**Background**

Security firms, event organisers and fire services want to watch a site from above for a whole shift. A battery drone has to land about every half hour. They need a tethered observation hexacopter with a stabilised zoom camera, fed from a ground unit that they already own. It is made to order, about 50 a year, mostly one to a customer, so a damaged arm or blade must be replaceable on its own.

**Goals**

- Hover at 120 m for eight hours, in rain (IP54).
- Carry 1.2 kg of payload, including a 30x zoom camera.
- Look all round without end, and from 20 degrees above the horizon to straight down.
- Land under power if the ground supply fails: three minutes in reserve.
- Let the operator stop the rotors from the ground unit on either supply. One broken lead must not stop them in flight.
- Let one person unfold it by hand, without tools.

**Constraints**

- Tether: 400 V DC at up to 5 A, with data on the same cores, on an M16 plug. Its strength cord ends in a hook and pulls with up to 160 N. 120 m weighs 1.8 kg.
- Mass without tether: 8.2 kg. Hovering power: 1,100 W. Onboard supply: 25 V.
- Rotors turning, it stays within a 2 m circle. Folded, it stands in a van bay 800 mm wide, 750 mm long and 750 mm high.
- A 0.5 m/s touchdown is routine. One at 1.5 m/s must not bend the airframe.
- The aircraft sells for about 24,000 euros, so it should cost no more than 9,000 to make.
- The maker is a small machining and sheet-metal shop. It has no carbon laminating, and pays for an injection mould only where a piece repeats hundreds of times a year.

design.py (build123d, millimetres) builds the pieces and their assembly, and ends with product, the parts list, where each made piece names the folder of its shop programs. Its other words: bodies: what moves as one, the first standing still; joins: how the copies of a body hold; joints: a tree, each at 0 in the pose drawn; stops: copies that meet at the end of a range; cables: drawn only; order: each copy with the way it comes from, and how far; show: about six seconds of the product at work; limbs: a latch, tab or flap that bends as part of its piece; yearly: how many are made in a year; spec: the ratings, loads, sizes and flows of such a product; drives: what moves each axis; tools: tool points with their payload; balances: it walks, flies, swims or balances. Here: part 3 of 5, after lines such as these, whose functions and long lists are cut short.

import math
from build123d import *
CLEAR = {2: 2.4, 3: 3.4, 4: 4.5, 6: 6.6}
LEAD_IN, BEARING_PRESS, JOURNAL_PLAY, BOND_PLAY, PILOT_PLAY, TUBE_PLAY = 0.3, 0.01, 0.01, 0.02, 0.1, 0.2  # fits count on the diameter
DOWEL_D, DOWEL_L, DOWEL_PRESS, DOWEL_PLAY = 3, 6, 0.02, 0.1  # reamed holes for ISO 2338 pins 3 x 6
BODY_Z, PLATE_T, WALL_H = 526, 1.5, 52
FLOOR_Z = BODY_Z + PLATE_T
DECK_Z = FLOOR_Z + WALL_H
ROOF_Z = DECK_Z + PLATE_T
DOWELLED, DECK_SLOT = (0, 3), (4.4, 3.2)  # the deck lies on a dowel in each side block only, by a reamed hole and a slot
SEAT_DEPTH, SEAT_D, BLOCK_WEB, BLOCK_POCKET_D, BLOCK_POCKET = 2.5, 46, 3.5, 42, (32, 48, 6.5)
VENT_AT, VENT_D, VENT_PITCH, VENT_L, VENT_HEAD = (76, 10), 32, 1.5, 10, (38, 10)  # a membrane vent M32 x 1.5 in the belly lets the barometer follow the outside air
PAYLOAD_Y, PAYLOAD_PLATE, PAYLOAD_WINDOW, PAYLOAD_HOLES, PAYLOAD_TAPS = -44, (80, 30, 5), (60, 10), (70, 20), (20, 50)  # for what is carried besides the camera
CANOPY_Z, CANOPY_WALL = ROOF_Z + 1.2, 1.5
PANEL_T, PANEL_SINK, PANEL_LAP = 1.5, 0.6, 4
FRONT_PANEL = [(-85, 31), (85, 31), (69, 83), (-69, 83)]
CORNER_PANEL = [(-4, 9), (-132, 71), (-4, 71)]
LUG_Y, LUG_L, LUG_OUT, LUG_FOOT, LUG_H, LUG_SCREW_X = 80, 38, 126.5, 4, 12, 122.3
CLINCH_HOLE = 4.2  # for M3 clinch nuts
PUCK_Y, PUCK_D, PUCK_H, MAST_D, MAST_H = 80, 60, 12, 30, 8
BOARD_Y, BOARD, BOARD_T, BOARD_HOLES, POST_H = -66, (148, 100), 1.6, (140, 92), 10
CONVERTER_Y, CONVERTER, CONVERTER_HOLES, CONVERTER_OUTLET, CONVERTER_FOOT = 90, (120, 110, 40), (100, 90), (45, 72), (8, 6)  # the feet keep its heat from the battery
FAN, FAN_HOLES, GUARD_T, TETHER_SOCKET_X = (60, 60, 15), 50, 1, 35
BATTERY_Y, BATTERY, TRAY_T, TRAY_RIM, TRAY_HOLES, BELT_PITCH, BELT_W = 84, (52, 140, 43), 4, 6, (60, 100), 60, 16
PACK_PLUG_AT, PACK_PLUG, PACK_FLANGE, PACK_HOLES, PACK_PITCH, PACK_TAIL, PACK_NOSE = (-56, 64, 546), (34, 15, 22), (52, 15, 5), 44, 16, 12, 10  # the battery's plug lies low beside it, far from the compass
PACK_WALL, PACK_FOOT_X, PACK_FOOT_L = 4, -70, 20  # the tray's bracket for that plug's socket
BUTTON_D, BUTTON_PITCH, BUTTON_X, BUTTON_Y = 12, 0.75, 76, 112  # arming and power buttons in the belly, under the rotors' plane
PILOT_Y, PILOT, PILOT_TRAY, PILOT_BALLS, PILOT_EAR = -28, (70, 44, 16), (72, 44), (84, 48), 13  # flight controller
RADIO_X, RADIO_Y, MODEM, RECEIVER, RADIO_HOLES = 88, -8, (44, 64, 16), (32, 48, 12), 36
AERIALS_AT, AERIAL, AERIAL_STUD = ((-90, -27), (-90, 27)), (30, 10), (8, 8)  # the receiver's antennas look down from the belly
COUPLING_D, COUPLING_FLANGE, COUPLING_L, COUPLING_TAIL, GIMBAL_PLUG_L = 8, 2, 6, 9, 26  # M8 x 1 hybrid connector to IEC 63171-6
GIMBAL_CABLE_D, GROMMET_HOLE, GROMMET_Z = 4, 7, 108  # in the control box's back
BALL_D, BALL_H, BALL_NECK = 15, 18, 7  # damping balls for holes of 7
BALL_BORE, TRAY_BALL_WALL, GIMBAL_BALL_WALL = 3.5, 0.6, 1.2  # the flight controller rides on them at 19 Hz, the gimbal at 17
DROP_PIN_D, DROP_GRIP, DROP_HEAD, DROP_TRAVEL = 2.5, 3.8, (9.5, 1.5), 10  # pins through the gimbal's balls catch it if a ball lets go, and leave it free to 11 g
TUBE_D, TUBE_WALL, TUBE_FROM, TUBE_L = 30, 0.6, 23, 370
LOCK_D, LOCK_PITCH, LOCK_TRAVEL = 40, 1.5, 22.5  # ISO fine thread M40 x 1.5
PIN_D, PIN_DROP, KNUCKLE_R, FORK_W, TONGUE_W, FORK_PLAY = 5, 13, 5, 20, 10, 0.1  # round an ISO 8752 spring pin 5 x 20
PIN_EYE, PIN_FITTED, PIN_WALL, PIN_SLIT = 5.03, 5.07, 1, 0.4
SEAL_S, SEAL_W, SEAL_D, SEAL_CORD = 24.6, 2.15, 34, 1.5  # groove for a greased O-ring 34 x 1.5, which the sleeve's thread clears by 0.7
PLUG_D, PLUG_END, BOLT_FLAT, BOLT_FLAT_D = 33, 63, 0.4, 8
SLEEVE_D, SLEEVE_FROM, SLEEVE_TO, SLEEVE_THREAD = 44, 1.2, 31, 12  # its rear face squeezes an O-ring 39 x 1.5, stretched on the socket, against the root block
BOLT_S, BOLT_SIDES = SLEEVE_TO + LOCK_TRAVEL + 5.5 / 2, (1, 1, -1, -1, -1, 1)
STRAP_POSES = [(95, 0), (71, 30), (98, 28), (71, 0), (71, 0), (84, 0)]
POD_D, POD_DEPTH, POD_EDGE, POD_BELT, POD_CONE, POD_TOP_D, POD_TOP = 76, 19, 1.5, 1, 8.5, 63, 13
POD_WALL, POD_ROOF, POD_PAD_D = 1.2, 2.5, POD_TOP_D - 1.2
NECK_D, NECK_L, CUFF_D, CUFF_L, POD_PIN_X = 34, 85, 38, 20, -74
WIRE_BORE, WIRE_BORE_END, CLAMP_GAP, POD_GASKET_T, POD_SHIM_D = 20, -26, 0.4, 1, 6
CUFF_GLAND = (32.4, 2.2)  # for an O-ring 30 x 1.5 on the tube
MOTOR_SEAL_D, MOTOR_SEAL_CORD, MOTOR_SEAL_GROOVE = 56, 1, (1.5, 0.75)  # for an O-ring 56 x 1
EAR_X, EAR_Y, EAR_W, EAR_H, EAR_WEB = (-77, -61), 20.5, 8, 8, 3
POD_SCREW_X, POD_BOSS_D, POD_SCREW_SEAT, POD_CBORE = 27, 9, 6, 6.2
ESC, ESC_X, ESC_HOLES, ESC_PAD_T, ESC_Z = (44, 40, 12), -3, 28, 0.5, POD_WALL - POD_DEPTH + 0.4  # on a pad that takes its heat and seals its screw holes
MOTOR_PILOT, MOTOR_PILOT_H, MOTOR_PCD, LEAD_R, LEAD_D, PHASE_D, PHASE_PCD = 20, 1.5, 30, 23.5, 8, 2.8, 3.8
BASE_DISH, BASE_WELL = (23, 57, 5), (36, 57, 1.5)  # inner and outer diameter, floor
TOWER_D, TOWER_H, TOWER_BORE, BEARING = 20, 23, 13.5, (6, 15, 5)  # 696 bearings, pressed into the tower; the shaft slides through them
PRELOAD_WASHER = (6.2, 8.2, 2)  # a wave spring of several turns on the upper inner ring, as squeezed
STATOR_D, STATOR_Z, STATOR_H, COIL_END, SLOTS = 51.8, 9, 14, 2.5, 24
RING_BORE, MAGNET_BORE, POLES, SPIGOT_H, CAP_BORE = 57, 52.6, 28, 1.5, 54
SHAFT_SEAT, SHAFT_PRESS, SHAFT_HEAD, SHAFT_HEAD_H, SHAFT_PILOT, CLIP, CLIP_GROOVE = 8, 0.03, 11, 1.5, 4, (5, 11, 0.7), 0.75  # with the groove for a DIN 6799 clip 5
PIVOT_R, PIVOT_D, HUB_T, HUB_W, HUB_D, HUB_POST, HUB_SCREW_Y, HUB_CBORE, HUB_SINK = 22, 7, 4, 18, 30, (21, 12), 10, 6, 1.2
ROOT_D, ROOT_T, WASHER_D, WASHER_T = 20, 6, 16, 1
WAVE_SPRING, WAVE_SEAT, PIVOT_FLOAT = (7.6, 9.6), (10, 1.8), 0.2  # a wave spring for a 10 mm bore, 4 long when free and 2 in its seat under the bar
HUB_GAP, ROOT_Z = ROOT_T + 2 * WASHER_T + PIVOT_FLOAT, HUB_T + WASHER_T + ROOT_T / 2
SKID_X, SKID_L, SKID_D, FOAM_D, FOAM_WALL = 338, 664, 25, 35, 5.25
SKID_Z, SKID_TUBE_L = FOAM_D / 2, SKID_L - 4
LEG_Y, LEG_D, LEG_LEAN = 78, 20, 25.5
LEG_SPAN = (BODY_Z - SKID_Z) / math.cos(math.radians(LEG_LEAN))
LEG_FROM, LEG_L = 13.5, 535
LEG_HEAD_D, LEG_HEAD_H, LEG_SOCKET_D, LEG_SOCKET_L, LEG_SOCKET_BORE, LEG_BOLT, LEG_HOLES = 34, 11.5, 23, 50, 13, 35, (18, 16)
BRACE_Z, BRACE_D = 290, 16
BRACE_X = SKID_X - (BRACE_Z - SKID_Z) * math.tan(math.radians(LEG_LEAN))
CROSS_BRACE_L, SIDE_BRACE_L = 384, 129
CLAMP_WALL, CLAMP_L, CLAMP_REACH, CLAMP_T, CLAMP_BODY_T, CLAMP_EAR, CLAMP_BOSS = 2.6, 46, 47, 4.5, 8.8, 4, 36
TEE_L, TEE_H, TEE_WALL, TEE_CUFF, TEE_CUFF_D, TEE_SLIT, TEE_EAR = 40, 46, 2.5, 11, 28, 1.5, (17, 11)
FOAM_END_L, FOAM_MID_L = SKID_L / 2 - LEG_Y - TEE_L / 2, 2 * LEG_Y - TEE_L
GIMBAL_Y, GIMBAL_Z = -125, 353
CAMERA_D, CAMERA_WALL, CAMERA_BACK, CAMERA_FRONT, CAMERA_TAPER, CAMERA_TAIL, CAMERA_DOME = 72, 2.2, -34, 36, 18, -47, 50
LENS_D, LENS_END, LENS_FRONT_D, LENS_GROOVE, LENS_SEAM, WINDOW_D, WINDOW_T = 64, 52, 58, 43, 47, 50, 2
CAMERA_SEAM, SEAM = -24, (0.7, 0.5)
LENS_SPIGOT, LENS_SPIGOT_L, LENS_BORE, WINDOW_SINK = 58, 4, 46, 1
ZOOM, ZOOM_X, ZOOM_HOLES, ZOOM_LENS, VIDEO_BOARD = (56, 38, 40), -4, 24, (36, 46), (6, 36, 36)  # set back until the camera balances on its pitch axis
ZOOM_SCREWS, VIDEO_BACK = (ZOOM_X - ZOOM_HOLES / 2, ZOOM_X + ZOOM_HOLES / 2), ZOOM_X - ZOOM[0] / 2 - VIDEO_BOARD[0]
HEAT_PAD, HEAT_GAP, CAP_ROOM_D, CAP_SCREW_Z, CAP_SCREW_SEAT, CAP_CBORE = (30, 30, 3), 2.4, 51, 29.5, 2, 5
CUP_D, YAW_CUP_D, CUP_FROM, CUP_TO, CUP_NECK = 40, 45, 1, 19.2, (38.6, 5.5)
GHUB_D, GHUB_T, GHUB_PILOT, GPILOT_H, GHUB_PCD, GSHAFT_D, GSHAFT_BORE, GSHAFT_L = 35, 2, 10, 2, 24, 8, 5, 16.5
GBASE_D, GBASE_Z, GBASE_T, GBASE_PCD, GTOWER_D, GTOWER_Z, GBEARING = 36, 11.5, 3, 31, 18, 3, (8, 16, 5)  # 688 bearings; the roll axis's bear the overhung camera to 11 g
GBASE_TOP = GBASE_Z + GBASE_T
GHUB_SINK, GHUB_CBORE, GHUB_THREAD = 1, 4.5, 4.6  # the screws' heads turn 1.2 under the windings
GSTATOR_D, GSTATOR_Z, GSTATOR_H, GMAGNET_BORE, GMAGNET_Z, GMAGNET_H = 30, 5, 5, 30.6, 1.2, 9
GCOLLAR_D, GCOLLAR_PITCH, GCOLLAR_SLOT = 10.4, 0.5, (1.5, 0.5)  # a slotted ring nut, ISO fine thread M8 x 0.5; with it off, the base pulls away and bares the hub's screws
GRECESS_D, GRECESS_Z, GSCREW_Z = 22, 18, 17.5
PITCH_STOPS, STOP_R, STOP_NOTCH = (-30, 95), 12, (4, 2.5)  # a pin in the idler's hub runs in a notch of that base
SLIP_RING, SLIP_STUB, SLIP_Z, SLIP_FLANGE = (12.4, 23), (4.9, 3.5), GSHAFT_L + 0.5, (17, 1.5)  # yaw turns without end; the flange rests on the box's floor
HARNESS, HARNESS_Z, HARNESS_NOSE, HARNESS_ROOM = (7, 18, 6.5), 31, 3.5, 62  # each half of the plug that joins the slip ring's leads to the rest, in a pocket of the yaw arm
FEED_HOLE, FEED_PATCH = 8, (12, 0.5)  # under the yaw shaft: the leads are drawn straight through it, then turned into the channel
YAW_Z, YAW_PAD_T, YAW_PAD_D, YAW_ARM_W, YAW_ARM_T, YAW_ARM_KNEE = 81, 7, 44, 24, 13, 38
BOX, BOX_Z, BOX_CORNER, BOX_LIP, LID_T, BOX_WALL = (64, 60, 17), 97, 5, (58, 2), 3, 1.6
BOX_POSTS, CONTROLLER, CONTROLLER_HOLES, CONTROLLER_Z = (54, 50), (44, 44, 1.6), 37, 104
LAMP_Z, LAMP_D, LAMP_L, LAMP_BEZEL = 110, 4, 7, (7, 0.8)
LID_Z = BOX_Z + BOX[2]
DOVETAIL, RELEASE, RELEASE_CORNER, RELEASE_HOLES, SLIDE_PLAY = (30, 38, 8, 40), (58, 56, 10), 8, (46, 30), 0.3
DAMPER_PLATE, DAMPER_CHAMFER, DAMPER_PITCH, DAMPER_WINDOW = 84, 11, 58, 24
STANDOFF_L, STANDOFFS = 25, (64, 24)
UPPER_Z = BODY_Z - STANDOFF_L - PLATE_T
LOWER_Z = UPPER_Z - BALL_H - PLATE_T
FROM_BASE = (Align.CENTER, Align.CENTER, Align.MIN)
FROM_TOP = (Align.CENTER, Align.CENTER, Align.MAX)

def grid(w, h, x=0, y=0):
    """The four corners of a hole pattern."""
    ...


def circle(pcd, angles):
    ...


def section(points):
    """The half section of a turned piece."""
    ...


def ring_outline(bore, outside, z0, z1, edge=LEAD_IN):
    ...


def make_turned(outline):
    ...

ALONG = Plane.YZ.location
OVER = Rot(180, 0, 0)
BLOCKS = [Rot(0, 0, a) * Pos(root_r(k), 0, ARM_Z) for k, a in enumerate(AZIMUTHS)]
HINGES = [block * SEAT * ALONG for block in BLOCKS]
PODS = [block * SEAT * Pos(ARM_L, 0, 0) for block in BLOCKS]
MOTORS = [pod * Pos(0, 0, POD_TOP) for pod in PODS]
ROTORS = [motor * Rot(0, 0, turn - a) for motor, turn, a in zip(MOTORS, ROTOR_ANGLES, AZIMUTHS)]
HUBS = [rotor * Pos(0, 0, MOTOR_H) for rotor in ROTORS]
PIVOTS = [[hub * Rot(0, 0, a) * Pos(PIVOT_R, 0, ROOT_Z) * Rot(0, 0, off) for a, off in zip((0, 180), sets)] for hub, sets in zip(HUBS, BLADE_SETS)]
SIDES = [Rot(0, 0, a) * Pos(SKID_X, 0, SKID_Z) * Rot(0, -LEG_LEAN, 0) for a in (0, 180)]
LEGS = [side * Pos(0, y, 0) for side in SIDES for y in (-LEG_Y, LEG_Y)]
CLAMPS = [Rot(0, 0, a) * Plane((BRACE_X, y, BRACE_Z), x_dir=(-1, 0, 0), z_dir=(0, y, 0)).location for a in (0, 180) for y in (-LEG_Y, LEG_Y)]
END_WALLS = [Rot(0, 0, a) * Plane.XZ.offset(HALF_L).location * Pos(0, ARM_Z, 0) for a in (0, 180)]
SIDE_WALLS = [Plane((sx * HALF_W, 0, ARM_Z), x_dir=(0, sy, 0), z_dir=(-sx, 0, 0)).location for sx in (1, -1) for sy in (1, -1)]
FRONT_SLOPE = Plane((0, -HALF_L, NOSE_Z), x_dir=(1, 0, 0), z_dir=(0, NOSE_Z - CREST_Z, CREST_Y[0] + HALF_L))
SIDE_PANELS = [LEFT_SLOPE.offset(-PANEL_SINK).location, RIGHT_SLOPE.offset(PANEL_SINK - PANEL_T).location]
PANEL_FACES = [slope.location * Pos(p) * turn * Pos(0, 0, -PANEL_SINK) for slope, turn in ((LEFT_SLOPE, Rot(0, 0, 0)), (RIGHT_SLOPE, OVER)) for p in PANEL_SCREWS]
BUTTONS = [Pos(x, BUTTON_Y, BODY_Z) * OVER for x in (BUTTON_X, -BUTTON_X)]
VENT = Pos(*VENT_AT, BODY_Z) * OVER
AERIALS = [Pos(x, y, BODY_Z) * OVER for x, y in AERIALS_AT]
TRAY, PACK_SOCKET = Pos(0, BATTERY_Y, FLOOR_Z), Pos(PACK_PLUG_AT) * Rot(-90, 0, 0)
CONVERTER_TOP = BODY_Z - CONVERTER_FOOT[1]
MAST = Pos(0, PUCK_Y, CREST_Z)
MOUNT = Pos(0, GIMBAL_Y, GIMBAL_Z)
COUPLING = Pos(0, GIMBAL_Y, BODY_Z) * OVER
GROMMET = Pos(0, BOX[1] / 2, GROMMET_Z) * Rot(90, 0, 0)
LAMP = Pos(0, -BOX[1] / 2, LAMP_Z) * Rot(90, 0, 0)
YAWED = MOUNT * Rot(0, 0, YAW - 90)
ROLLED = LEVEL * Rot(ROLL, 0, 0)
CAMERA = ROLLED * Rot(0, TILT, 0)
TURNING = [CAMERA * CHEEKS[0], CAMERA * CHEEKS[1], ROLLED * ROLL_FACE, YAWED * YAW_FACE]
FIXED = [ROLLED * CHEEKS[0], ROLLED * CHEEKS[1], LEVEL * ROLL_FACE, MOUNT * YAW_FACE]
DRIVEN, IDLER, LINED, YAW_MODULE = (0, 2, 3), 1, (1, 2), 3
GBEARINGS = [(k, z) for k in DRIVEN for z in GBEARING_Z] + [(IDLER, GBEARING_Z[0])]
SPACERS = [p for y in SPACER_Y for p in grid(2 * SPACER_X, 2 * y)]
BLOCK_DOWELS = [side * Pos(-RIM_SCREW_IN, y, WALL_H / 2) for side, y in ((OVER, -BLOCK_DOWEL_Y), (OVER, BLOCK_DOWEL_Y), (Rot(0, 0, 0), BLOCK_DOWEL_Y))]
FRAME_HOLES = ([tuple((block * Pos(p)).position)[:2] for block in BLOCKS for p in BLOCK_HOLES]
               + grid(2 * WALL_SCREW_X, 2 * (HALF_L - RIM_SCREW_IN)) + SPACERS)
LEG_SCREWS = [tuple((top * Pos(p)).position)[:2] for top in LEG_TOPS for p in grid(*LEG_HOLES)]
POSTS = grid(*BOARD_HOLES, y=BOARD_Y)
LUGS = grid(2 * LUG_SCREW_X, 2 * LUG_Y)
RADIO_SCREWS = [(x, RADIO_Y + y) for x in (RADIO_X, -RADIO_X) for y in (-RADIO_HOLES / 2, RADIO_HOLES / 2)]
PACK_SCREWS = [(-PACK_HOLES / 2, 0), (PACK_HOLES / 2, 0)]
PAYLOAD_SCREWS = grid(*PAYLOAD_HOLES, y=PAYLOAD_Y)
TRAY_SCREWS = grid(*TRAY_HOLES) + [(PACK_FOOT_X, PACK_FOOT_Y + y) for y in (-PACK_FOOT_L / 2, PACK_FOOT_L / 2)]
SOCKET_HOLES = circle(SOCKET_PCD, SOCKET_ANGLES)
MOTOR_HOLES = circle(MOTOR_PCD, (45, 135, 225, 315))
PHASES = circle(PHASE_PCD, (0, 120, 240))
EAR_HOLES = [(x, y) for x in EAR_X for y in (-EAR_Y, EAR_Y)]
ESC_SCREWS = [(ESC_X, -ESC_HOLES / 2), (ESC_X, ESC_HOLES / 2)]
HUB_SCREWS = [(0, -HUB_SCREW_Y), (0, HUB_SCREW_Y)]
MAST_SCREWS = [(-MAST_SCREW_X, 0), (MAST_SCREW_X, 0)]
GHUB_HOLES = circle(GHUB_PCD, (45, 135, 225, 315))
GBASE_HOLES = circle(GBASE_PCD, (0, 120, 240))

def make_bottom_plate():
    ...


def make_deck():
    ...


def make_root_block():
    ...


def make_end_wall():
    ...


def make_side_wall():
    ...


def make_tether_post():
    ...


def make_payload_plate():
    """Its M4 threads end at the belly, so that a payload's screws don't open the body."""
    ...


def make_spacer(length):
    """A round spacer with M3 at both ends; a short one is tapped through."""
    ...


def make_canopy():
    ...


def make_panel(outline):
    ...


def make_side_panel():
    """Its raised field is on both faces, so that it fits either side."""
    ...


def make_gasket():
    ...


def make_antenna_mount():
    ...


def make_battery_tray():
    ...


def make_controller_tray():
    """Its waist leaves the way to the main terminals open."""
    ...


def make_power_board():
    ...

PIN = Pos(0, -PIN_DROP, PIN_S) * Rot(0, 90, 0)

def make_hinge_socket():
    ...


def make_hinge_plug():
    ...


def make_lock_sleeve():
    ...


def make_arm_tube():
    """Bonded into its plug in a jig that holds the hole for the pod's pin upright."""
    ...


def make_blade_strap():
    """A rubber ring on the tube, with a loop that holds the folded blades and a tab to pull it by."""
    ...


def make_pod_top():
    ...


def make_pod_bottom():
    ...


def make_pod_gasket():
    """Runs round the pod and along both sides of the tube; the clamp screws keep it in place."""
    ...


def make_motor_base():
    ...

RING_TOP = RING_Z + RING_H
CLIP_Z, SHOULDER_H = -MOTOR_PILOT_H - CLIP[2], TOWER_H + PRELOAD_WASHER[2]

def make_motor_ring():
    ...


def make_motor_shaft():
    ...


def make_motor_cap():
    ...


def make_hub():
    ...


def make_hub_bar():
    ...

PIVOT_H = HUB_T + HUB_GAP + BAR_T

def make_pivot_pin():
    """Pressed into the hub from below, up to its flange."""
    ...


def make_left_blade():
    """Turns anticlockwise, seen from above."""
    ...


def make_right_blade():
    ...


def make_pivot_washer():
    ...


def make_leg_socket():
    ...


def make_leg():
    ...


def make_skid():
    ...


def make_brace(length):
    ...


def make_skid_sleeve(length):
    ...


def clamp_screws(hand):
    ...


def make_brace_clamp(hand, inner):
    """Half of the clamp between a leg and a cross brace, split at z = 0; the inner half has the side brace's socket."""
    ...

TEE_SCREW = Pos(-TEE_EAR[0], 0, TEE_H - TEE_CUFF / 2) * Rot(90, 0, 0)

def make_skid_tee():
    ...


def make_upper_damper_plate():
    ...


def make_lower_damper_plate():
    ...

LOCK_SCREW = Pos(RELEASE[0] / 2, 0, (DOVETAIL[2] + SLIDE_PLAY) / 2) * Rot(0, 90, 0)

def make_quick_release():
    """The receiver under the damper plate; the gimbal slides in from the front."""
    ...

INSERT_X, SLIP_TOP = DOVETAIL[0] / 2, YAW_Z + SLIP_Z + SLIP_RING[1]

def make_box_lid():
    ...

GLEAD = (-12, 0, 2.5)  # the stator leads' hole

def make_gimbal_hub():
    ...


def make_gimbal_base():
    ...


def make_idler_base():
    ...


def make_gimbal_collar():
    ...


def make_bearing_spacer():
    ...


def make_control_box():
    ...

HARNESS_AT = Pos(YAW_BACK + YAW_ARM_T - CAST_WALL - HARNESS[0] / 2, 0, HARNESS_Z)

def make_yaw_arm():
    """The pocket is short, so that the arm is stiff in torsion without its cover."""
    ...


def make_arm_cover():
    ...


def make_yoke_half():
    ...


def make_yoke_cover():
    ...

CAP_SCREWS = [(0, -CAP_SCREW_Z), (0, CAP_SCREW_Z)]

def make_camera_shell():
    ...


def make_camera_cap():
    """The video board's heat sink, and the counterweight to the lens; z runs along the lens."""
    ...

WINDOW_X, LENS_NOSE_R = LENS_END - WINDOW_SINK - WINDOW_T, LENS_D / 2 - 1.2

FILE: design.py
LENS_OUTLINE = [(LENS_SPIGOT / 2 - 1.5, CAMERA_FRONT - LENS_SPIGOT_L), (LENS_SPIGOT / 2, CAMERA_FRONT - LENS_SPIGOT_L, 0.5), (LENS_SPIGOT / 2, CAMERA_FRONT), (LENS_D / 2, CAMERA_FRONT, 0.6),
                (LENS_D / 2, LENS_GROOVE), (LENS_NOSE_R, LENS_GROOVE + 0.8), (LENS_NOSE_R, LENS_SEAM), (LENS_NOSE_R - SEAM[1], LENS_SEAM), (LENS_NOSE_R - SEAM[1], LENS_SEAM + SEAM[0]),
                (LENS_NOSE_R, LENS_SEAM + SEAM[0]), (LENS_NOSE_R, LENS_END - 3), (LENS_FRONT_D / 2, LENS_END), (WINDOW_D / 2 + 0.5, LENS_END, 0.6),
                (WINDOW_D / 2 + 0.5, WINDOW_X), (LENS_BORE / 2, WINDOW_X), (LENS_BORE / 2, WINDOW_X - 2), (LENS_SPIGOT / 2 - 1.5, WINDOW_X - 2)]


def make_lens_ring():
    return make_turned(LENS_OUTLINE)


# Bought parts

def make_screw(d, length, head, high, key, kind="button"):
    """A screw under a button, pan or cap head."""
    with BuildPart() as screw:
        with BuildSketch(Plane.XZ):
            with BuildLine():
                tip = (0.3, -length) if kind == "tapping" else (0.38 * d, -length)
                Polyline((0, high), (0, -length), tip, (d / 2, -length + d * (0.8 if kind == "tapping" else 0.12)), (d / 2, 0), (head / 2, 0))
                if kind == "cap":
                    Polyline((head / 2, 0), (head / 2, 0.9 * high), (0.45 * head, high), (0, high))
                else:
                    Polyline((head / 2, 0), (head / 2, 0.2 * high), (0.42 * head, 0.6 * high), (0.27 * head, high), (0, high))
            make_face()
        revolve(axis=Axis.Z)
        with BuildSketch(Plane.XY.offset(high)):
            RegularPolygon(key / 2, 6, major_radius=False)
        extrude(amount=-0.6 * high, mode=Mode.SUBTRACT)
    return screw.part


def make_button_screw(d, length):
    return make_screw(d, length, 1.9 * d, 0.55 * d, {3: 2, 4: 2.5}[d])


def make_cap_screw(length):
    return make_screw(3, length, 5.5, 3, 2.5, "cap")


def make_small_screw(length):
    return make_screw(2, length, 4, 1.6, 1.3)


def make_tapping_screw(d, length):
    return make_screw(d, length, 1.9 * d, 0.83 * d, 0.6 * d, "tapping")


def make_pivot_screw():
    """A flanged button screw, ISO 7380-2."""
    with BuildPart() as screw:
        add(make_button_screw(4, 6))
        Cylinder(4.7, 0.8, align=FROM_BASE)
    return screw.part


def make_pin(d, length, edge):
    return make_turned([(0, 0), (d / 2, 0, edge), (d / 2, length, edge), (0, length)])


def make_spring_pin():
    """Its slit looks up, away from the pull of the arm."""
    with BuildPart() as pin:
        r = PIN_FITTED / 2
        revolve(section([(r - PIN_WALL, 0), (r, 0, 0.5), (r, FORK_W, 0.5), (r - PIN_WALL, FORK_W)]), Axis.Z)
        Box(PIN_SLIT, PIN_D, FORK_W, align=(Align.CENTER, Align.MIN, Align.MIN), mode=Mode.SUBTRACT)
    return pin.part


def make_lock_nut(d, flats, hex_h, high):
    with BuildPart() as nut:
        with BuildSketch():
            RegularPolygon(flats / 2, 6, major_radius=False)
        extrude(amount=hex_h)
        Cylinder(0.46 * flats, high, align=FROM_BASE)
        Cylinder(d / 2, high, align=FROM_BASE, mode=Mode.SUBTRACT)
    return nut.part


def make_clinch_nut():
    return make_turned([(1.5, -0.9), (CLINCH_HOLE / 2, -0.9), (CLINCH_HOLE / 2, 0), (3.15, 0), (3.15, 1.5), (1.5, 1.5)])


def make_bearing_rings(bore, outside, width, race):
    return make_turned(ring_outline(bore, race, 0, width, 0.2)), make_turned(ring_outline(race + 0.2, outside, 0, width, 0.25))


def make_clip():
    with BuildPart() as clip:
        with BuildSketch():
            Circle(CLIP[1] / 2)
            Circle(CLIP[0] / 2, mode=Mode.SUBTRACT)
            Rectangle(CLIP[1], 0.82 * CLIP[0], align=(Align.MIN, Align.CENTER), mode=Mode.SUBTRACT)
        extrude(amount=CLIP[2])
    return clip.part


def make_o_ring(bore, cord):
    with BuildPart() as ring:
        Torus((bore + cord) / 2, cord / 2)
    return ring.part


def make_stator(bore, d, z, high, slots, overhang):
    """A laminated stack with a coil on each tooth."""
    root, tip = bore / 2 + 0.2 * (d - bore) / 2 + 1, d / 2 - 0.04 * d
    with BuildPart() as stator:
        revolve(section(ring_outline(bore, d, z, z + high, 0)), Axis.Z)
        revolve(section(ring_outline(2 * root, 2 * tip, z - overhang, z + high + overhang, 0.6 * overhang)), Axis.Z)
        with PolarLocations(root + (d - root) / 2 - 0.2, slots):
            Box(d - root, 0.8, 4 * (z + high), mode=Mode.SUBTRACT)
    return stator.part


def make_magnets():
    with BuildPart() as magnets:
        top = RING_TOP - SPIGOT_H
        revolve(section(ring_outline(MAGNET_BORE, RING_BORE - 0.1, top - STATOR_H, top, 0)), Axis.Z)
        with PolarLocations(MAGNET_BORE / 2, POLES):
            Box(3, 0.8, 4 * top, mode=Mode.SUBTRACT)
    return magnets.part


BALL_END = PLATE_T + 1.5


def make_damper_ball(wall):
    neck, lip, bore = BALL_NECK / 2, BALL_NECK / 2 + 1.2, BALL_BORE / 2
    with BuildPart() as ball:
        with BuildSketch(Plane.XZ):
            with BuildLine():
                Polyline((lip + 1, 0), (neck, 0), (neck, -PLATE_T), (lip, -PLATE_T), (neck, -BALL_END), (bore, -BALL_END), (bore, 1.5), (lip + 1.6 - wall, 1.5))
                ThreePointArc((lip + 1.6 - wall, 1.5), (BALL_D / 2 - wall, BALL_H / 2), (lip + 1.6 - wall, BALL_H - 1.5))
                Polyline((lip + 1.6 - wall, BALL_H - 1.5), (bore, BALL_H - 1.5), (bore, BALL_H + BALL_END), (neck, BALL_H + BALL_END), (lip, BALL_H + PLATE_T), (neck, BALL_H + PLATE_T),
                         (neck, BALL_H), (lip + 1, BALL_H))
                ThreePointArc((lip + 1, BALL_H), (BALL_D / 2, BALL_H / 2), (lip + 1, 0))
            make_face()
        revolve(axis=Axis.Z)
    return ball.part


def make_drop_pin():
    """The pin, whose collar the ball's lower neck grips, and the cap that snaps into a groove at its tip."""
    r, head, cap = DROP_PIN_D / 2, DROP_HEAD[0] / 2, BALL_H + BALL_END + DROP_TRAVEL
    under, top = -BALL_END - DROP_HEAD[1], cap + DROP_HEAD[1]
    pin = make_turned([(0, under), (head, under, 0.6), (head, -BALL_END), (DROP_GRIP / 2, -BALL_END), (DROP_GRIP / 2, 1), (r, 2), (r, cap), (r - 0.3, cap), (r - 0.3, top), (r, top), (r - 0.5, top + 1.5), (0, top + 1.5)])
    return pin, make_turned(ring_outline(DROP_PIN_D - 0.6, DROP_HEAD[0], cap, top, 0))


def make_slip_ring():
    """Its flanged case, and the stub that turns in it."""
    (d, high), (stub, reach), (flange, thick) = SLIP_RING, SLIP_STUB, SLIP_FLANGE
    case = make_turned([(0, SLIP_Z + reach), (stub / 2 + 0.1, SLIP_Z + reach), (stub / 2 + 0.1, SLIP_Z), (d / 2, SLIP_Z, LEAD_IN), (d / 2, CUP_TO), (flange / 2, CUP_TO), (flange / 2, CUP_TO + thick),
                        (d / 2, CUP_TO + thick), (d / 2, SLIP_Z + high, LEAD_IN), (0, SLIP_Z + high)])
    return case, make_turned([(0, SLIP_Z - reach), (stub / 2, SLIP_Z - reach, LEAD_IN), (stub / 2, SLIP_Z + reach - 0.1), (0, SLIP_Z + reach - 0.1)])


def make_harness_connector():
    """The socket, and the plug in it; a corner keys them, and the latch is left out"""
    thick, wide, long = HARNESS
    with BuildPart() as nose:
        with BuildSketch(Plane.XY.offset(long)) as plan:
            Rectangle(thick - 2, wide - 2)
            chamfer(plan.vertices()[0], 1)
        extrude(amount=-HARNESS_NOSE)
    with BuildPart() as socket:
        Box(*HARNESS, align=FROM_BASE)
        add(nose.part, mode=Mode.SUBTRACT)
    with BuildPart() as plug:
        with Locations((0, 0, long)):
            Box(thick - 1, wide - 1, long, align=FROM_BASE)
        add(nose.part)
    return socket.part, plug.part


def make_battery_socket():
    """Its flange lies behind the tray's bracket; the corner that keys the plug is left out"""
    with BuildPart() as socket:
        with BuildSketch():
            RectangleRounded(*PACK_FLANGE[:2], 3)
            with Locations(PACK_SCREWS):
                Circle(1.5, mode=Mode.SUBTRACT)
        extrude(amount=-PACK_FLANGE[2])
        add(make_unit((*PACK_PLUG[:2], PACK_TAIL + PACK_WALL)).moved(Pos(0, 0, -PACK_TAIL)))
        add(make_unit((PACK_PLUG[0] - 4, PACK_PLUG[1] - 4, PACK_WALL + PACK_NOSE)))
    return socket.part


def make_battery_plug():
    with BuildPart() as plug:
        add(make_unit(PACK_PLUG))
        add(make_unit((PACK_PLUG[0] - 4, PACK_PLUG[1] - 4, PACK_NOSE + 0.5)), mode=Mode.SUBTRACT)
    return plug.part


def make_vent():
    """The membrane lies across the bore, under a cap with side openings."""
    (flats, high), r = VENT_HEAD, VENT_D / 2
    with BuildPart() as vent:
        with BuildSketch():
            RegularPolygon(flats / 2, 6, major_radius=False)
        extrude(amount=high / 2)
        revolve(section([(0, -VENT_L), (r, -VENT_L, 1), (r, 0), (r + 1, 0), (r + 1, high, 1), (0, high)]), Axis.Z)
        with Locations((0, 0, high / 2 - 1)):
            Cylinder(r - 3, VENT_L + high, align=FROM_TOP, mode=Mode.SUBTRACT)
        with Locations([Pos(0, 0, high / 2) * Rot(0, 0, a) for a in (0, 90)]):
            Box(flats, r, 3, align=FROM_BASE, mode=Mode.SUBTRACT)
    return vent.part


def make_aerial():
    (d, high), (stud, reach) = AERIAL, AERIAL_STUD
    return make_turned([(0, -reach), (stud / 2, -reach, 0.5), (stud / 2, 0), (d / 2, 0), (d / 2, high, 2), (0, high)])


def make_status_lens():
    d, high = LAMP_BEZEL
    return make_turned([(0, -LAMP_L), (LAMP_D / 2, -LAMP_L, LEAD_IN), (LAMP_D / 2, 0), (d / 2, 0), (d / 2, high, 0.5), (0, high)])


def make_grommet():
    r, bore = GROMMET_HOLE / 2, GIMBAL_CABLE_D / 2
    return make_turned([(bore, -1.5), (r + 1.2, -1.5, 0.8), (r + 1.2, 0), (r, 0), (r, BOX_WALL), (r + 1.2, BOX_WALL), (r + 1.2, BOX_WALL + 1.5, 0.8), (bore, BOX_WALL + 1.5)])


def make_gimbal_socket():
    r = COUPLING_D / 2
    return make_turned([(0, -COUPLING_TAIL), (r, -COUPLING_TAIL), (r, 0), (r + 2, 0), (r + 2, COUPLING_FLANGE), (r, COUPLING_FLANGE), (r, COUPLING_FLANGE + COUPLING_L), (0, COUPLING_FLANGE + COUPLING_L)])


def make_gimbal_plug():
    r = COUPLING_D / 2
    return make_turned([(r, 0), (r + 1, 0, LEAD_IN), (r + 1, GIMBAL_PLUG_L - 7), (r - 1, GIMBAL_PLUG_L), (0, GIMBAL_PLUG_L), (0, COUPLING_L + 1), (r, COUPLING_L + 1)])


def make_lead_bush():
    r, top = LEAD_D / 2 + 0.4, BASE_WELL[2]
    with BuildPart() as bush:
        revolve(section([(0, -POD_ROOF - 0.5), (r, -POD_ROOF - 0.5, 0.5), (r, top), (r + 0.5, top), (r + 0.5, top + 1, 0.4), (0, top + 1)]), Axis.Z)
        with Locations(PHASES):
            Cylinder(PHASE_D / 2, 4 * POD_ROOF, mode=Mode.SUBTRACT)
    return bush.part


def make_unit(size, holes=(), d=3, depth=5, corner=3):
    """A boxed unit that stands on z = 0, with tapped holes underneath."""
    with BuildPart() as unit:
        with BuildSketch():
            RectangleRounded(*size[:2], corner)
        extrude(amount=size[2])
        for hole in holes:
            with Locations(hole):
                Cylinder(d / 2, depth, align=FROM_BASE, mode=Mode.SUBTRACT)
    return unit.part


TETHER_SOCKET = Pos(TETHER_SOCKET_X, -CONVERTER[1] / 2, -14) * Rot(90, 0, 0)


def make_converter():
    w, length, high = CONVERTER
    with BuildPart() as converter:
        Box(w, length, high, align=FROM_TOP)
        with Locations([(x, 0, -high) for x in range(-55, 56, 10) if abs(x) != FAN_HOLES / 2]):
            Box(6, length, 12, align=FROM_BASE, mode=Mode.SUBTRACT)
        with Locations([(0, y, -high) for y in range(-15, 16, 10)]):
            Box(w, 6, 12, align=FROM_BASE, mode=Mode.SUBTRACT)
        with Locations((CONVERTER_OUTLET[0], CONVERTER_OUTLET[1] - CONVERTER_Y)):
            Cylinder(9, CONVERTER_FOOT[1] + 5, align=FROM_BASE)
        with Locations(grid(*CONVERTER_HOLES)):
            Hole(2, 10)
        with Locations([(x, y, -high) for x, y in grid(FAN_HOLES, FAN_HOLES)]):
            Cylinder(1.5, 8, align=FROM_BASE, mode=Mode.SUBTRACT)
        with Locations(TETHER_SOCKET):
            Hole(8, 10)
    return converter.part


def make_fan():
    with BuildPart() as fan:
        with BuildSketch():
            RectangleRounded(*FAN[:2], 4)
            Circle(FAN[0] / 2 - 1.5, mode=Mode.SUBTRACT)
            Circle(13)
            with PolarLocations(FAN[0] / 3, 7):
                Rectangle(FAN[0] / 3 - 2, 2)
            with Locations(grid(FAN_HOLES, FAN_HOLES)):
                Circle(CLEAR[3] / 2, mode=Mode.SUBTRACT)
        extrude(amount=FAN[2])
    return fan.part


def make_fan_guard():
    with BuildPart() as guard:
        with BuildSketch():
            for r in (28, 21, 14, 7):
                Circle(r + 0.7)
                Circle(r - 0.7, mode=Mode.SUBTRACT)
            for turn in (45, -45):
                Rectangle(FAN_HOLES * math.sqrt(2), 1.6, rotation=turn)
            with Locations(grid(FAN_HOLES, FAN_HOLES)):
                Circle(3.5)
                Circle(CLEAR[3] / 2, mode=Mode.SUBTRACT)
        extrude(amount=GUARD_T)
    return guard.part


def make_tether_socket():
    return make_turned([(0, -8), (8, -8), (8, 0), (11, 0), (11, 3), (9, 3), (9, 16), (7, 16), (7, 6), (0, 6)])


def make_tether_eye():
    with BuildPart() as eye:
        revolve(section([(0, -13), (3, -13, 0.6), (3, 0), (10, 0), (8, 6), (0, 6)]), Axis.Z)
        with Locations(Pos(0, 0, 18.5) * Rot(90, 0, 0)):
            Torus(14, 4)
    return eye.part


def make_battery_belt():
    w, high = BATTERY[0], BATTERY[2] + TRAY_T - 2
    with BuildPart() as belt:
        with BuildSketch(Plane.XZ):
            Rectangle(w + 2.4, high + 2.4)
            Rectangle(w, high, mode=Mode.SUBTRACT)
        extrude(amount=BELT_W / 2, both=True)
    return belt.part


def make_puck():
    r = PUCK_D / 2
    with BuildPart() as puck:
        revolve(section([(0, 0), (MAST_D / 2 + 2, 0), (r, PUCK_H - 5, 1), (r, PUCK_H, 1.2), (0, PUCK_H)]), Axis.Z)
        with Locations(MAST_SCREWS):
            Cylinder(1.5, 7, align=FROM_BASE, mode=Mode.SUBTRACT)
    return puck.part


def make_push_button():
    return make_turned([(0, -14), (BUTTON_D / 2, -14), (BUTTON_D / 2, 0), (BUTTON_D / 2 + 2, 0), (BUTTON_D / 2 + 2, 1.5, 0.8), (4, 1.5), (4, 3, 0.5), (0, 3)])


def make_button_nut():
    return make_lock_nut(BUTTON_D, 14, 2, 2)


def make_zoom_block():
    with BuildPart() as block:
        with Locations((ZOOM_X, 0)):
            Box(*ZOOM)
        with Locations(Pos(ZOOM_X, 0) * ALONG):
            Cylinder(ZOOM_LENS[0] / 2, ZOOM_LENS[1], align=FROM_BASE)
        with Locations([(x, 0, -ZOOM[2] / 2) for x in ZOOM_SCREWS]):
            Cylinder(1, 5, align=FROM_BASE, mode=Mode.SUBTRACT)
    return block.part


def make_gimbal_controller():
    with BuildPart() as board:
        with BuildSketch():
            RectangleRounded(*CONTROLLER[:2], 3)
            with Locations(grid(CONTROLLER_HOLES, CONTROLLER_HOLES)):
                Circle(1.25, mode=Mode.SUBTRACT)
            Circle(SLIP_RING[0] / 2 + 0.5, mode=Mode.SUBTRACT)
        extrude(amount=CONTROLLER[2])
        with Locations([(x, y, CONTROLLER[2]) for x, y in circle(26, (0, 90, 180, 270))]):
            Box(9, 9, 2.5, align=FROM_BASE)
    return board.part


if __name__ == "__main__":
    root_block, end_wall, side_wall = make_root_block(), make_end_wall(), make_side_wall()
    spacer, post, standoff = make_spacer(WALL_H), make_spacer(POST_H), make_spacer(STANDOFF_L)
    side_panel, corner_panel = make_side_panel(), make_panel(CORNER_PANEL)
    socket, plug, sleeve, tube, strap = make_hinge_socket(), make_hinge_plug(), make_lock_sleeve(), make_arm_tube(), make_blade_strap()
    pod_top, pod_bottom, pod_gasket = make_pod_top(), make_pod_bottom(), make_pod_gasket()
    motor_base, motor_ring, motor_cap, motor_shaft = make_motor_base(), make_motor_ring(), make_motor_cap(), make_motor_shaft()
    hub, hub_bar, left_blade, right_blade, washer = make_hub(), make_hub_bar(), make_left_blade(), make_right_blade(), make_pivot_washer()
    leg_socket, leg, skid, tee = make_leg_socket(), make_leg(), make_skid(), make_skid_tee()
    cross_brace, side_brace = make_brace(CROSS_BRACE_L), make_brace(SIDE_BRACE_L)
    end_foam, middle_foam = make_skid_sleeve(FOAM_END_L), make_skid_sleeve(FOAM_MID_L)
    left_cap, right_cap, left_body, right_body = (make_brace_clamp(hand, inner) for inner in (False, True) for hand in (1, -1))
    gimbal_hub, gimbal_base, gimbal_collar, yoke_half = make_gimbal_hub(), make_gimbal_base(), make_gimbal_collar(), make_yoke_half()
    pivot_pin, yoke_cover, bearing_spacer = make_pivot_pin(), make_yoke_cover(), make_bearing_spacer()

    m3 = {length: make_button_screw(3, length) for length in (6, 8, 12, 16, 20, 30)}
    m4, m2, pivot_screw = {length: make_button_screw(4, length) for length in (10, 16)}, {length: make_small_screw(length) for length in (5, 6, 8)}, make_pivot_screw()
    small_tapper, tapper, long_tapper, cross_bolt = make_tapping_screw(2.2, 6.5), make_tapping_screw(2.9, 9.5), make_tapping_screw(2.9, 13), make_cap_screw(40)
    nut, clinch_nut, clip, belt = make_lock_nut(3, 5.5, 2.4, 4), make_clinch_nut(), make_clip(), make_battery_belt()
    tray_ball, gimbal_ball, (drop_pin, drop_cap), (slip_case, slip_stub) = make_damper_ball(TRAY_BALL_WALL), make_damper_ball(GIMBAL_BALL_WALL), make_drop_pin(), make_slip_ring()
    root_seal, sleeve_seal, cuff_seal = (make_o_ring(bore, SEAL_CORD) for bore in (LOCK_D - 1, SEAL_D, TUBE_D))
    motor_seal, button, button_nut = make_o_ring(MOTOR_SEAL_D, MOTOR_SEAL_CORD), make_push_button(), make_button_nut()
    pin, dowel = make_spring_pin(), make_pin(DOWEL_D, DOWEL_L, 0.3)
    aerial, thin_nut, (harness_socket, harness_plug) = make_aerial(), make_lock_nut(COUPLING_D, 13, 4, 4), make_harness_connector()
    preload_washer, foot = make_turned(ring_outline(*PRELOAD_WASHER[:2], TOWER_H, SHOULDER_H, 0)), make_turned(ring_outline(4.3, CONVERTER_FOOT[0], CONVERTER_TOP, BODY_Z, 0))
    wave_spring, pod_shim = make_turned(ring_outline(*WAVE_SPRING, 0, WAVE_SEAT[1] + PIVOT_FLOAT, 0)), make_turned(ring_outline(3.2, POD_SHIM_D, -CLAMP_GAP, CLAMP_GAP, 0))
    shaft_liner, yaw_liner = (make_turned(ring_outline(GSHAFT_BORE - 1, GSHAFT_BORE - 0.05, -GPILOT_H, top, 0)) for top in (GSHAFT_L, SLIP_Z - SLIP_STUB[1] - 0.5))
    lead_liner = make_turned(ring_outline(GLEAD[2] - 1, GLEAD[2] - 0.05, GBASE_Z, GBASE_TOP, 0))
    inner_ring, outer_ring = make_bearing_rings(*BEARING, 8.9)
    small_inner_ring, small_outer_ring = make_bearing_rings(*GBEARING, 10.6)
    stator, magnets = make_stator(TOWER_D, STATOR_D, STATOR_Z, STATOR_H, SLOTS, COIL_END), make_magnets()
    small_stator = make_stator(GTOWER_D, GSTATOR_D, GSTATOR_Z, GSTATOR_H, 12, 1)
    small_magnets = make_turned(ring_outline(GMAGNET_BORE, GHUB_D, GMAGNET_Z, GMAGNET_Z + GMAGNET_H, 0))
    encoder_ring = make_turned(ring_outline(GCOLLAR_D + 0.06, 13.5, GBASE_TOP + 0.5, GSHAFT_L, 0))
    encoder_board = make_turned(ring_outline(14.2, 20.4, GBASE_TOP, GBASE_TOP + 1.2, 0))
    esc_holes = [(0, y) for _, y in ESC_SCREWS]
    esc, esc_pad, lead_bush = make_unit(ESC, esc_holes, depth=6), make_unit((*ESC[:2], ESC_PAD_T), esc_holes, CLEAR[3]), make_lead_bush()
    radio_holes = [(0, -RADIO_HOLES / 2), (0, RADIO_HOLES / 2)]
    bearing_z = (-MOTOR_PILOT_H, TOWER_H - BEARING[2])
    converter, lid = Pos(0, CONVERTER_Y, CONVERTER_TOP), MOUNT * Pos(0, 0, LID_Z)
    release, lengthwise = lid * Pos(0, 0, LID_T), Rot(-90, 0, 0)

    assembly = Compound(children=[
        Pos(0, 0, BODY_Z) * make_bottom_plate(),  # Bottom plate-1
        Pos(0, 0, DECK_Z) * make_deck(),  # Deck-1
        *[at * root_block for at in BLOCKS],  # Root block
        *[block * at * Pos(0, 0, PLATE_T - DOWEL_L) * dowel for block in BLOCKS for at in BLOCK_DOWELS[:2]],  # Block dowel
        *[BLOCKS[k] * BLOCK_DOWELS[2] * Pos(0, 0, PLATE_T - DOWEL_L) * dowel for k in DOWELLED],  # Deck dowel
        *[at * end_wall for at in END_WALLS],  # End wall
        *[at * side_wall for at in SIDE_WALLS],  # Side wall
        *[Pos(x, y, FLOOR_Z) * spacer for x, y in SPACERS],  # Spacer
        *[Pos(x, y, BODY_Z) * OVER * m3[8] for x, y in FRAME_HOLES],  # Bottom screw
        *[Pos(x, y, ROOF_Z) * m3[8] for x, y in FRAME_HOLES],  # Deck screw
        Pos(0, 0, ROOF_Z) * make_gasket(),  # Gasket-1
        Pos(0, 0, 0) * make_canopy(),  # Canopy-1
        FRONT_SLOPE.offset(-PANEL_SINK).location * make_panel(FRONT_PANEL),  # Front panel-1
        *[at * side_panel for at in SIDE_PANELS],  # Side panel
        *[at * Pos(0, 0, PANEL_T) * small_tapper for at in PANEL_FACES],  # Panel screw
        *[at * corner_panel for at in SIDE_PANELS],  # Corner panel
        *[Pos(x, y, DECK_Z) * OVER * clinch_nut for x, y in LUGS],  # Clinch nut
        *[Pos(x, y, ROOF_Z + LUG_FOOT) * m3[8] for x, y in LUGS],  # Canopy screw
        MAST * make_antenna_mount(),  # Antenna mount-1
        MAST * Pos(0, 0, MAST_H) * make_puck(),  # Satellite antenna-1
        *[MAST * Pos(x, y, -CANOPY_WALL) * OVER * m3[16] for x, y in MAST_SCREWS],  # Antenna screw
        BUTTONS[0] * button,  # Arming button-1
        BUTTONS[1] * button,  # Power button-1
        *[at * Pos(0, 0, -PLATE_T) * OVER * button_nut for at in BUTTONS],  # Button nut
        VENT * make_vent(),  # Vent-1
        VENT * Pos(0, 0, -PLATE_T) * OVER * make_lock_nut(VENT_D, 36, 5, 5),  # Vent nut-1
        *[at * aerial for at in AERIALS],  # Control antenna
        *[at * Pos(0, 0, -PLATE_T) * OVER * thin_nut for at in AERIALS],  # Antenna nut
        converter * make_converter(),  # Converter-1
        *[Pos(x, y) * foot for x, y in grid(*CONVERTER_HOLES, y=CONVERTER_Y)],  # Converter foot
        *[Pos(x, y, FLOOR_Z) * m4[16] for x, y in grid(*CONVERTER_HOLES, y=CONVERTER_Y)],  # Converter screw
        converter * Pos(0, 0, -CONVERTER[2] - FAN[2]) * make_fan(),  # Fan-1
        converter * Pos(0, 0, -CONVERTER[2] - FAN[2] - GUARD_T) * make_fan_guard(),  # Fan guard-1
        *[converter * Pos(x, y, -CONVERTER[2] - FAN[2] - GUARD_T) * OVER * m3[20] for x, y in grid(FAN_HOLES, FAN_HOLES)],  # Fan screw
        converter * TETHER_SOCKET * make_tether_socket(),  # Tether socket-1
        Pos(0, 0, BODY_Z) * OVER * make_tether_eye(),  # Tether eye-1
        Pos(0, 0, FLOOR_Z) * make_tether_post(),  # Tether post-1
        Pos(0, 0, ROOF_Z) * m4[10],  # Tether screw-1
        Pos(0, PAYLOAD_Y, BODY_Z - PAYLOAD_PLATE[2]) * make_payload_plate(),  # Payload plate-1
        *[Pos(x, y, FLOOR_Z) * m3[6] for x, y in PAYLOAD_SCREWS],  # Payload screw
        TRAY * make_battery_tray(),  # Battery tray-1
        *[TRAY * Pos(x, y, -PLATE_T) * OVER * tapper for x, y in TRAY_SCREWS],  # Tray screw
        Pos(0, BATTERY_Y, FLOOR_Z + TRAY_T) * make_unit(BATTERY),  # Reserve battery-1
        *[Pos(0, BATTERY_Y + y, FLOOR_Z + 1 + (BATTERY[2] + TRAY_T) / 2) * belt for y in (-BELT_PITCH / 2, BELT_PITCH / 2)],  # Battery strap
        PACK_SOCKET * make_battery_socket(),  # Battery socket-1

        *[PACK_SOCKET * Pos(x, y, PACK_WALL) * m3[8] for x, y in PACK_SCREWS],  # Battery socket screw
        PACK_SOCKET * Pos(0, 0, PACK_WALL) * make_battery_plug(),  # Battery plug-1
        *[Pos(x, y, FLOOR_Z) * post for x, y in POSTS],  # Board post
        Pos(0, BOARD_Y, FLOOR_Z + POST_H) * make_power_board(),  # Power board-1
        *[Pos(x, y, BODY_Z) * OVER * m3[6] for x, y in POSTS],  # Post screw
        *[Pos(x, y, FLOOR_Z + POST_H + BOARD_T) * m3[6] for x, y in POSTS],  # Board screw
        COUPLING * make_gimbal_socket(),  # Gimbal socket-1
        COUPLING * Pos(0, 0, -PLATE_T) * OVER * thin_nut,  # Gimbal socket nut-1
        COUPLING * Pos(0, 0, COUPLING_FLANGE) * make_gimbal_plug(),  # Gimbal plug-1
        *[Pos(x, y, ROOF_Z) * tray_ball for x, y in grid(*PILOT_BALLS, y=PILOT_Y)],  # Tray damper
        Pos(0, PILOT_Y, ROOF_Z + BALL_H) * make_controller_tray(),  # Controller tray-1
        Pos(0, PILOT_Y, ROOF_Z + BALL_H + PLATE_T) * make_unit(PILOT),  # Flight controller-1
        Pos(RADIO_X, RADIO_Y, ROOF_Z) * make_unit(MODEM, radio_holes, depth=6),  # Data modem-1
        Pos(-RADIO_X, RADIO_Y, ROOF_Z) * make_unit(RECEIVER, radio_holes, depth=6),  # Control receiver-1
        *[Pos(x, y, DECK_Z) * OVER * m3[6] for x, y in RADIO_SCREWS],  # Radio screw

        *[at * socket for at in HINGES],  # Hinge socket
        *[at * Pos(x, y, -BLOCK_WEB) * OVER * m3[8] for at in HINGES for x, y in SOCKET_HOLES],  # Socket screw
        *[at * Pos(0, 0, SLEEVE_FROM / 2) * root_seal for at in HINGES],  # Root seal
        *[at * PIN * Pos(0, 0, -FORK_W / 2) * pin for at in HINGES],  # Hinge pin
        *[at * plug for at in HINGES],  # Hinge plug
        *[at * Pos(0, 0, SEAL_S + SEAL_W / 2) * sleeve_seal for at in HINGES],  # Sleeve seal
        *[at * sleeve for at in HINGES],  # Lock sleeve
        *[at * Pos(0, 0, TUBE_FROM) * tube for at in HINGES],  # Arm tube
        *[at * Pos(0, 0, BOLT_S) * Rot(0, -90 * side, 0) * Pos(0, 0, PLUG_D / 2 - BOLT_FLAT) * cross_bolt for at, side in zip(HINGES, BOLT_SIDES)],  # Cross bolt
        *[at * Pos(0, 0, BOLT_S) * Rot(0, 90 * side, 0) * Pos(0, 0, PLUG_D / 2 - BOLT_FLAT) * Rot(0, 0, 30) * nut for at, side in zip(HINGES, BOLT_SIDES)],  # Cross nut
        *[at * Pos(0, 0, s) * Rot(0, 0, turn) * strap for at, (s, turn) in zip(HINGES, STRAP_POSES)],  # Blade strap
        *[at * Pos(CUFF_GLAND[1] - SEAL_CORD / 2 - NECK_L, 0, 0) * ALONG * cuff_seal for at in PODS],  # Cuff seal
        *[at * pod_top for at in PODS],  # Pod top
        *[at * Pos(POD_PIN_X, 0, CUFF_D / 2 - DOWEL_L) * dowel for at in PODS],  # Pod pin
        *[at * pod_bottom for at in PODS],  # Pod bottom
        *[at * Pos(0, 0, -POD_GASKET_T / 2) * pod_gasket for at in PODS],  # Pod gasket
        *[at * Pos(POD_SCREW_X, 0, 0) * pod_shim for at in PODS],  # Pod shim
        *[at * Pos(x, y, EAR_H) * m3[16] for at in PODS for x, y in EAR_HOLES],  # Clamp screw
        *[at * Pos(POD_SCREW_X, 0, -POD_SCREW_SEAT) * OVER * m3[12] for at in PODS],  # Pod screw
        *[at * Pos(ESC_X, 0, POD_WALL - POD_DEPTH) * esc_pad for at in PODS],  # Speed controller pad
        *[at * Pos(ESC_X, 0, ESC_Z) * esc for at in PODS],  # Speed controller
        *[at * Pos(x, y, -POD_DEPTH) * OVER * m3[6] for at in PODS for x, y in ESC_SCREWS],  # Speed controller screw
        *[at * Pos(0, 0, -MOTOR_SEAL_GROOVE[1] / 2) * motor_seal for at in MOTORS],  # Motor seal
        *[at * motor_base for at in MOTORS],  # Motor base
        *[at * Pos(x, y, -POD_ROOF) * OVER * m3[8] for at in MOTORS for x, y in MOTOR_HOLES],  # Motor screw
        *[at * Pos(-LEAD_R, 0, 0) * lead_bush for at in MOTORS],  # Lead bush
        *[at * stator for at in MOTORS],  # Motor stator
        *[at * Pos(0, 0, z) * outer_ring for at in MOTORS for z in bearing_z],  # Motor bearing outer ring
        *[at * Pos(0, 0, z) * inner_ring for at in ROTORS for z in bearing_z],  # Motor bearing inner ring
        *[at * preload_washer for at in ROTORS],  # Preload washer
        *[at * motor_shaft for at in ROTORS],  # Motor shaft
        *[at * Pos(0, 0, CLIP_Z) * clip for at in ROTORS],  # Shaft clip
        *[at * motor_cap for at in ROTORS],  # Motor cap
        *[at * motor_ring for at in ROTORS],  # Motor ring
        *[at * magnets for at in ROTORS],  # Motor magnets
        *[at * hub for at in HUBS[0::2]],  # Black hub
        *[at * hub for at in HUBS[1::2]],  # Red hub
        *[at * Pos(0, 0, HUB_T + HUB_GAP) * hub_bar for at in HUBS[0::2]],  # Black hub bar
        *[at * Pos(0, 0, HUB_T + HUB_GAP) * hub_bar for at in HUBS[1::2]],  # Red hub bar
        *[at * Pos(x, y, HUB_T - HUB_SINK) * m3[8] for at in HUBS for x, y in HUB_SCREWS],  # Hub screw
        *[at * Pos(0, 0, -ROOT_Z) * pivot_pin for pair in PIVOTS for at in pair],  # Pivot pin
        *[at * left_blade for pair in PIVOTS[0::2] for at in pair],  # Left blade
        *[at * right_blade for pair in PIVOTS[1::2] for at in pair],  # Right blade
        *[at * Pos(0, 0, z) * washer for pair in PIVOTS for at in pair for z in (HUB_T - ROOT_Z, ROOT_T / 2)],  # Pivot washer
        *[at * Pos(0, 0, ROOT_T / 2 + WASHER_T) * wave_spring for pair in PIVOTS for at in pair],  # Pivot spring
        *[at * Pos(0, 0, PIVOT_H - ROOT_Z) * pivot_screw for pair in PIVOTS for at in pair],  # Pivot screw

        *[at * Pos(0, 0, LEG_SPAN) * leg_socket for at in LEGS],  # Leg socket
        *[Pos(x, y, FLOOR_Z) * m3[8] for x, y in LEG_SCREWS],  # Leg socket screw
        *[at * Pos(0, 0, LEG_FROM) * Rot(0, 0, 90) * leg for at in LEGS],  # Leg
        *[at * Pos(0, 0, LEG_SPAN - LEG_BOLT) * Rot(90 * side, 0, 0) * Pos(0, 0, LEG_SOCKET_D / 2) * m3[30] for at, side in zip(LEGS, (1, -1, 1, -1))],  # Leg bolt
        *[at * Pos(0, 0, LEG_SPAN - LEG_BOLT) * Rot(-90 * side, 0, 0) * Pos(0, 0, LEG_SOCKET_D / 2) * nut for at, side in zip(LEGS, (1, -1, 1, -1))],  # Leg nut
        *[at * tee for at in LEGS],  # Skid tee
        *[at * TEE_SCREW * Pos(0, 0, TEE_EAR[1] / 2) * m3[16] for at in LEGS],  # Tee screw
        *[at * TEE_SCREW * OVER * Pos(0, 0, TEE_EAR[1] / 2) * nut for at in LEGS],  # Tee nut
        *[at * lengthwise * Pos(0, 0, -SKID_TUBE_L / 2) * skid for at in SIDES],  # Skid
        *[at * lengthwise * Pos(0, 0, z) * end_foam for at in SIDES for z in (-SKID_L / 2, SKID_L / 2 - FOAM_END_L)],  # End sleeve
        *[at * lengthwise * Pos(0, 0, -FOAM_MID_L / 2) * middle_foam for at in SIDES],  # Middle sleeve
        *[Pos(-CROSS_BRACE_L / 2, y, BRACE_Z) * ALONG * cross_brace for y in (-LEG_Y, LEG_Y)],  # Cross brace
        *[Pos(x, -SIDE_BRACE_L / 2, BRACE_Z) * lengthwise * side_brace for x in (BRACE_X, -BRACE_X)],  # Side brace
        *[at * right_cap for at in CLAMPS[0::2]],  # Right clamp cap
        *[at * left_cap for at in CLAMPS[1::2]],  # Left clamp cap
        *[at * OVER * left_body for at in CLAMPS[0::2]],  # Left clamp body
        *[at * OVER * right_body for at in CLAMPS[1::2]],  # Right clamp body
        *[at * Pos(x, y, CLAMP_T) * long_tapper for at, hand in zip(CLAMPS, (-1, 1, -1, 1)) for x, y in clamp_screws(hand)],  # Brace screw

        *[Pos(x, y, BODY_Z - STANDOFF_L) * standoff for x, y in grid(*STANDOFFS, y=GIMBAL_Y)],  # Gimbal standoff
        *[Pos(x, y, FLOOR_Z) * m3[8] for x, y in grid(*STANDOFFS, y=GIMBAL_Y)],  # Standoff top screw
        *[Pos(x, y, UPPER_Z) * OVER * m3[8] for x, y in grid(*STANDOFFS, y=GIMBAL_Y)],  # Standoff bottom screw
        Pos(0, GIMBAL_Y, UPPER_Z) * make_upper_damper_plate(),  # Upper damper plate-1
        *[Pos(x, y, UPPER_Z - BALL_H) * gimbal_ball for x, y in grid(DAMPER_PITCH, DAMPER_PITCH, y=GIMBAL_Y)],  # Gimbal damper
        *[Pos(x, y, UPPER_Z - BALL_H) * drop_pin for x, y in grid(DAMPER_PITCH, DAMPER_PITCH, y=GIMBAL_Y)],  # Drop pin
        *[Pos(x, y, UPPER_Z - BALL_H) * drop_cap for x, y in grid(DAMPER_PITCH, DAMPER_PITCH, y=GIMBAL_Y)],  # Drop pin cap
        Pos(0, GIMBAL_Y, LOWER_Z) * make_lower_damper_plate(),  # Lower damper plate-1
        release * make_quick_release(),  # Quick release-1
        *[Pos(x, y, LOWER_Z + PLATE_T) * tapper for x, y in grid(*RELEASE_HOLES, y=GIMBAL_Y)],  # Release screw
        release * LOCK_SCREW * make_cap_screw(18),  # Lock screw-1
        release * LOCK_SCREW * Pos(0, 0, INSERT_X - RELEASE[0] / 2) * make_turned(ring_outline(3, 4, -4, 0, 0)),  # Lock insert-1
        lid * make_box_lid(),  # Box lid-1
        *[lid * Pos(x, y, LID_T - 1.8) * small_tapper for x, y in grid(*BOX_POSTS)],  # Lid screw
        MOUNT * make_control_box(),  # Control box-1
        MOUNT * GROMMET * make_grommet(),  # Grommet-1
        MOUNT * LAMP * make_status_lens(),  # Status lens-1
        MOUNT * Pos(0, 0, CONTROLLER_Z) * make_gimbal_controller(),  # Gimbal controller-1
        *[MOUNT * Pos(x, y, CONTROLLER_Z + CONTROLLER[2]) * small_tapper for x, y in grid(CONTROLLER_HOLES, CONTROLLER_HOLES)],  # Controller screw
        FIXED[YAW_MODULE] * slip_case,  # Slip ring case-1
        TURNING[YAW_MODULE] * slip_stub,  # Slip ring stub-1
        YAWED * make_yaw_arm(),  # Yaw arm-1
        YAWED * make_arm_cover(),  # Arm cover-1
        YAWED * HARNESS_AT * harness_socket,  # Harness socket-1
        YAWED * HARNESS_AT * harness_plug,  # Harness plug-1
        TURNING[YAW_MODULE] * Pos(0, 0, -YAW_PAD_T - FEED_PATCH[1]) * make_pin(*FEED_PATCH, 0.1),  # Sealing patch-1
        *[ROLLED * Rot(a, 0, 0) * yoke_half for a in (0, 180)],  # Yoke half
        *[ROLLED * Rot(a, 0, 0) * yoke_cover for a in (0, 180)],  # Yoke cover
        *[at * gimbal_hub for at in TURNING],  # Gimbal hub
        *[at * Pos(x, y, GHUB_T - GHUB_SINK) * small_tapper for at in TURNING[:2] for x, y in GHUB_HOLES],  # Gimbal hub screw
        *[at * Pos(x, y, GHUB_T - GHUB_SINK) * m2[5] for at in TURNING[2:] for x, y in GHUB_HOLES],  # Link screw
        TURNING[IDLER] * Pos(STOP_R, 0, 0) * dowel,  # Stop pin-1
        *[TURNING[k] * gimbal_collar for k in DRIVEN],  # Gimbal collar
        *[TURNING[k] * bearing_spacer for k in DRIVEN],  # Bearing spacer
        *[TURNING[k] * shaft_liner for k in LINED],  # Shaft liner
        TURNING[YAW_MODULE] * yaw_liner,  # Yaw liner-1
        *[TURNING[k] * Pos(0, 0, z) * small_inner_ring for k, z in GBEARINGS],  # Gimbal bearing inner ring
        *[FIXED[k] * Pos(0, 0, z) * small_outer_ring for k, z in GBEARINGS],  # Gimbal bearing outer ring
        *[FIXED[k] * gimbal_base for k in DRIVEN],  # Gimbal base
        FIXED[IDLER] * make_idler_base(),  # Idler base-1
        *[at * Pos(x, y, CUP_TO) * m2[8] for at in FIXED[:YAW_MODULE] for x, y in GBASE_HOLES],  # Cup screw
        *[FIXED[YAW_MODULE] * Pos(x, y, GSCREW_Z) * m2[6] for x, y in GBASE_HOLES],  # Box screw
        *[FIXED[k] * small_stator for k in DRIVEN],  # Gimbal stator
        *[FIXED[k] * Pos(GLEAD[:2]) * lead_liner for k in DRIVEN],  # Lead liner
        *[TURNING[k] * small_magnets for k in DRIVEN],  # Gimbal magnets
        *[FIXED[k] * encoder_board for k in DRIVEN],  # Encoder board
        *[TURNING[k] * encoder_ring for k in DRIVEN],  # Encoder ring
        CAMERA * make_camera_shell(),  # Camera shell-1
        CAMERA * ALONG * make_camera_cap(),  # Camera cap-1
        *[CAMERA * Pos(CAMERA_BACK - CAP_SCREW_SEAT, y, z) * Rot(0, -90, 0) * small_tapper for y, z in CAP_SCREWS],  # Cap screw
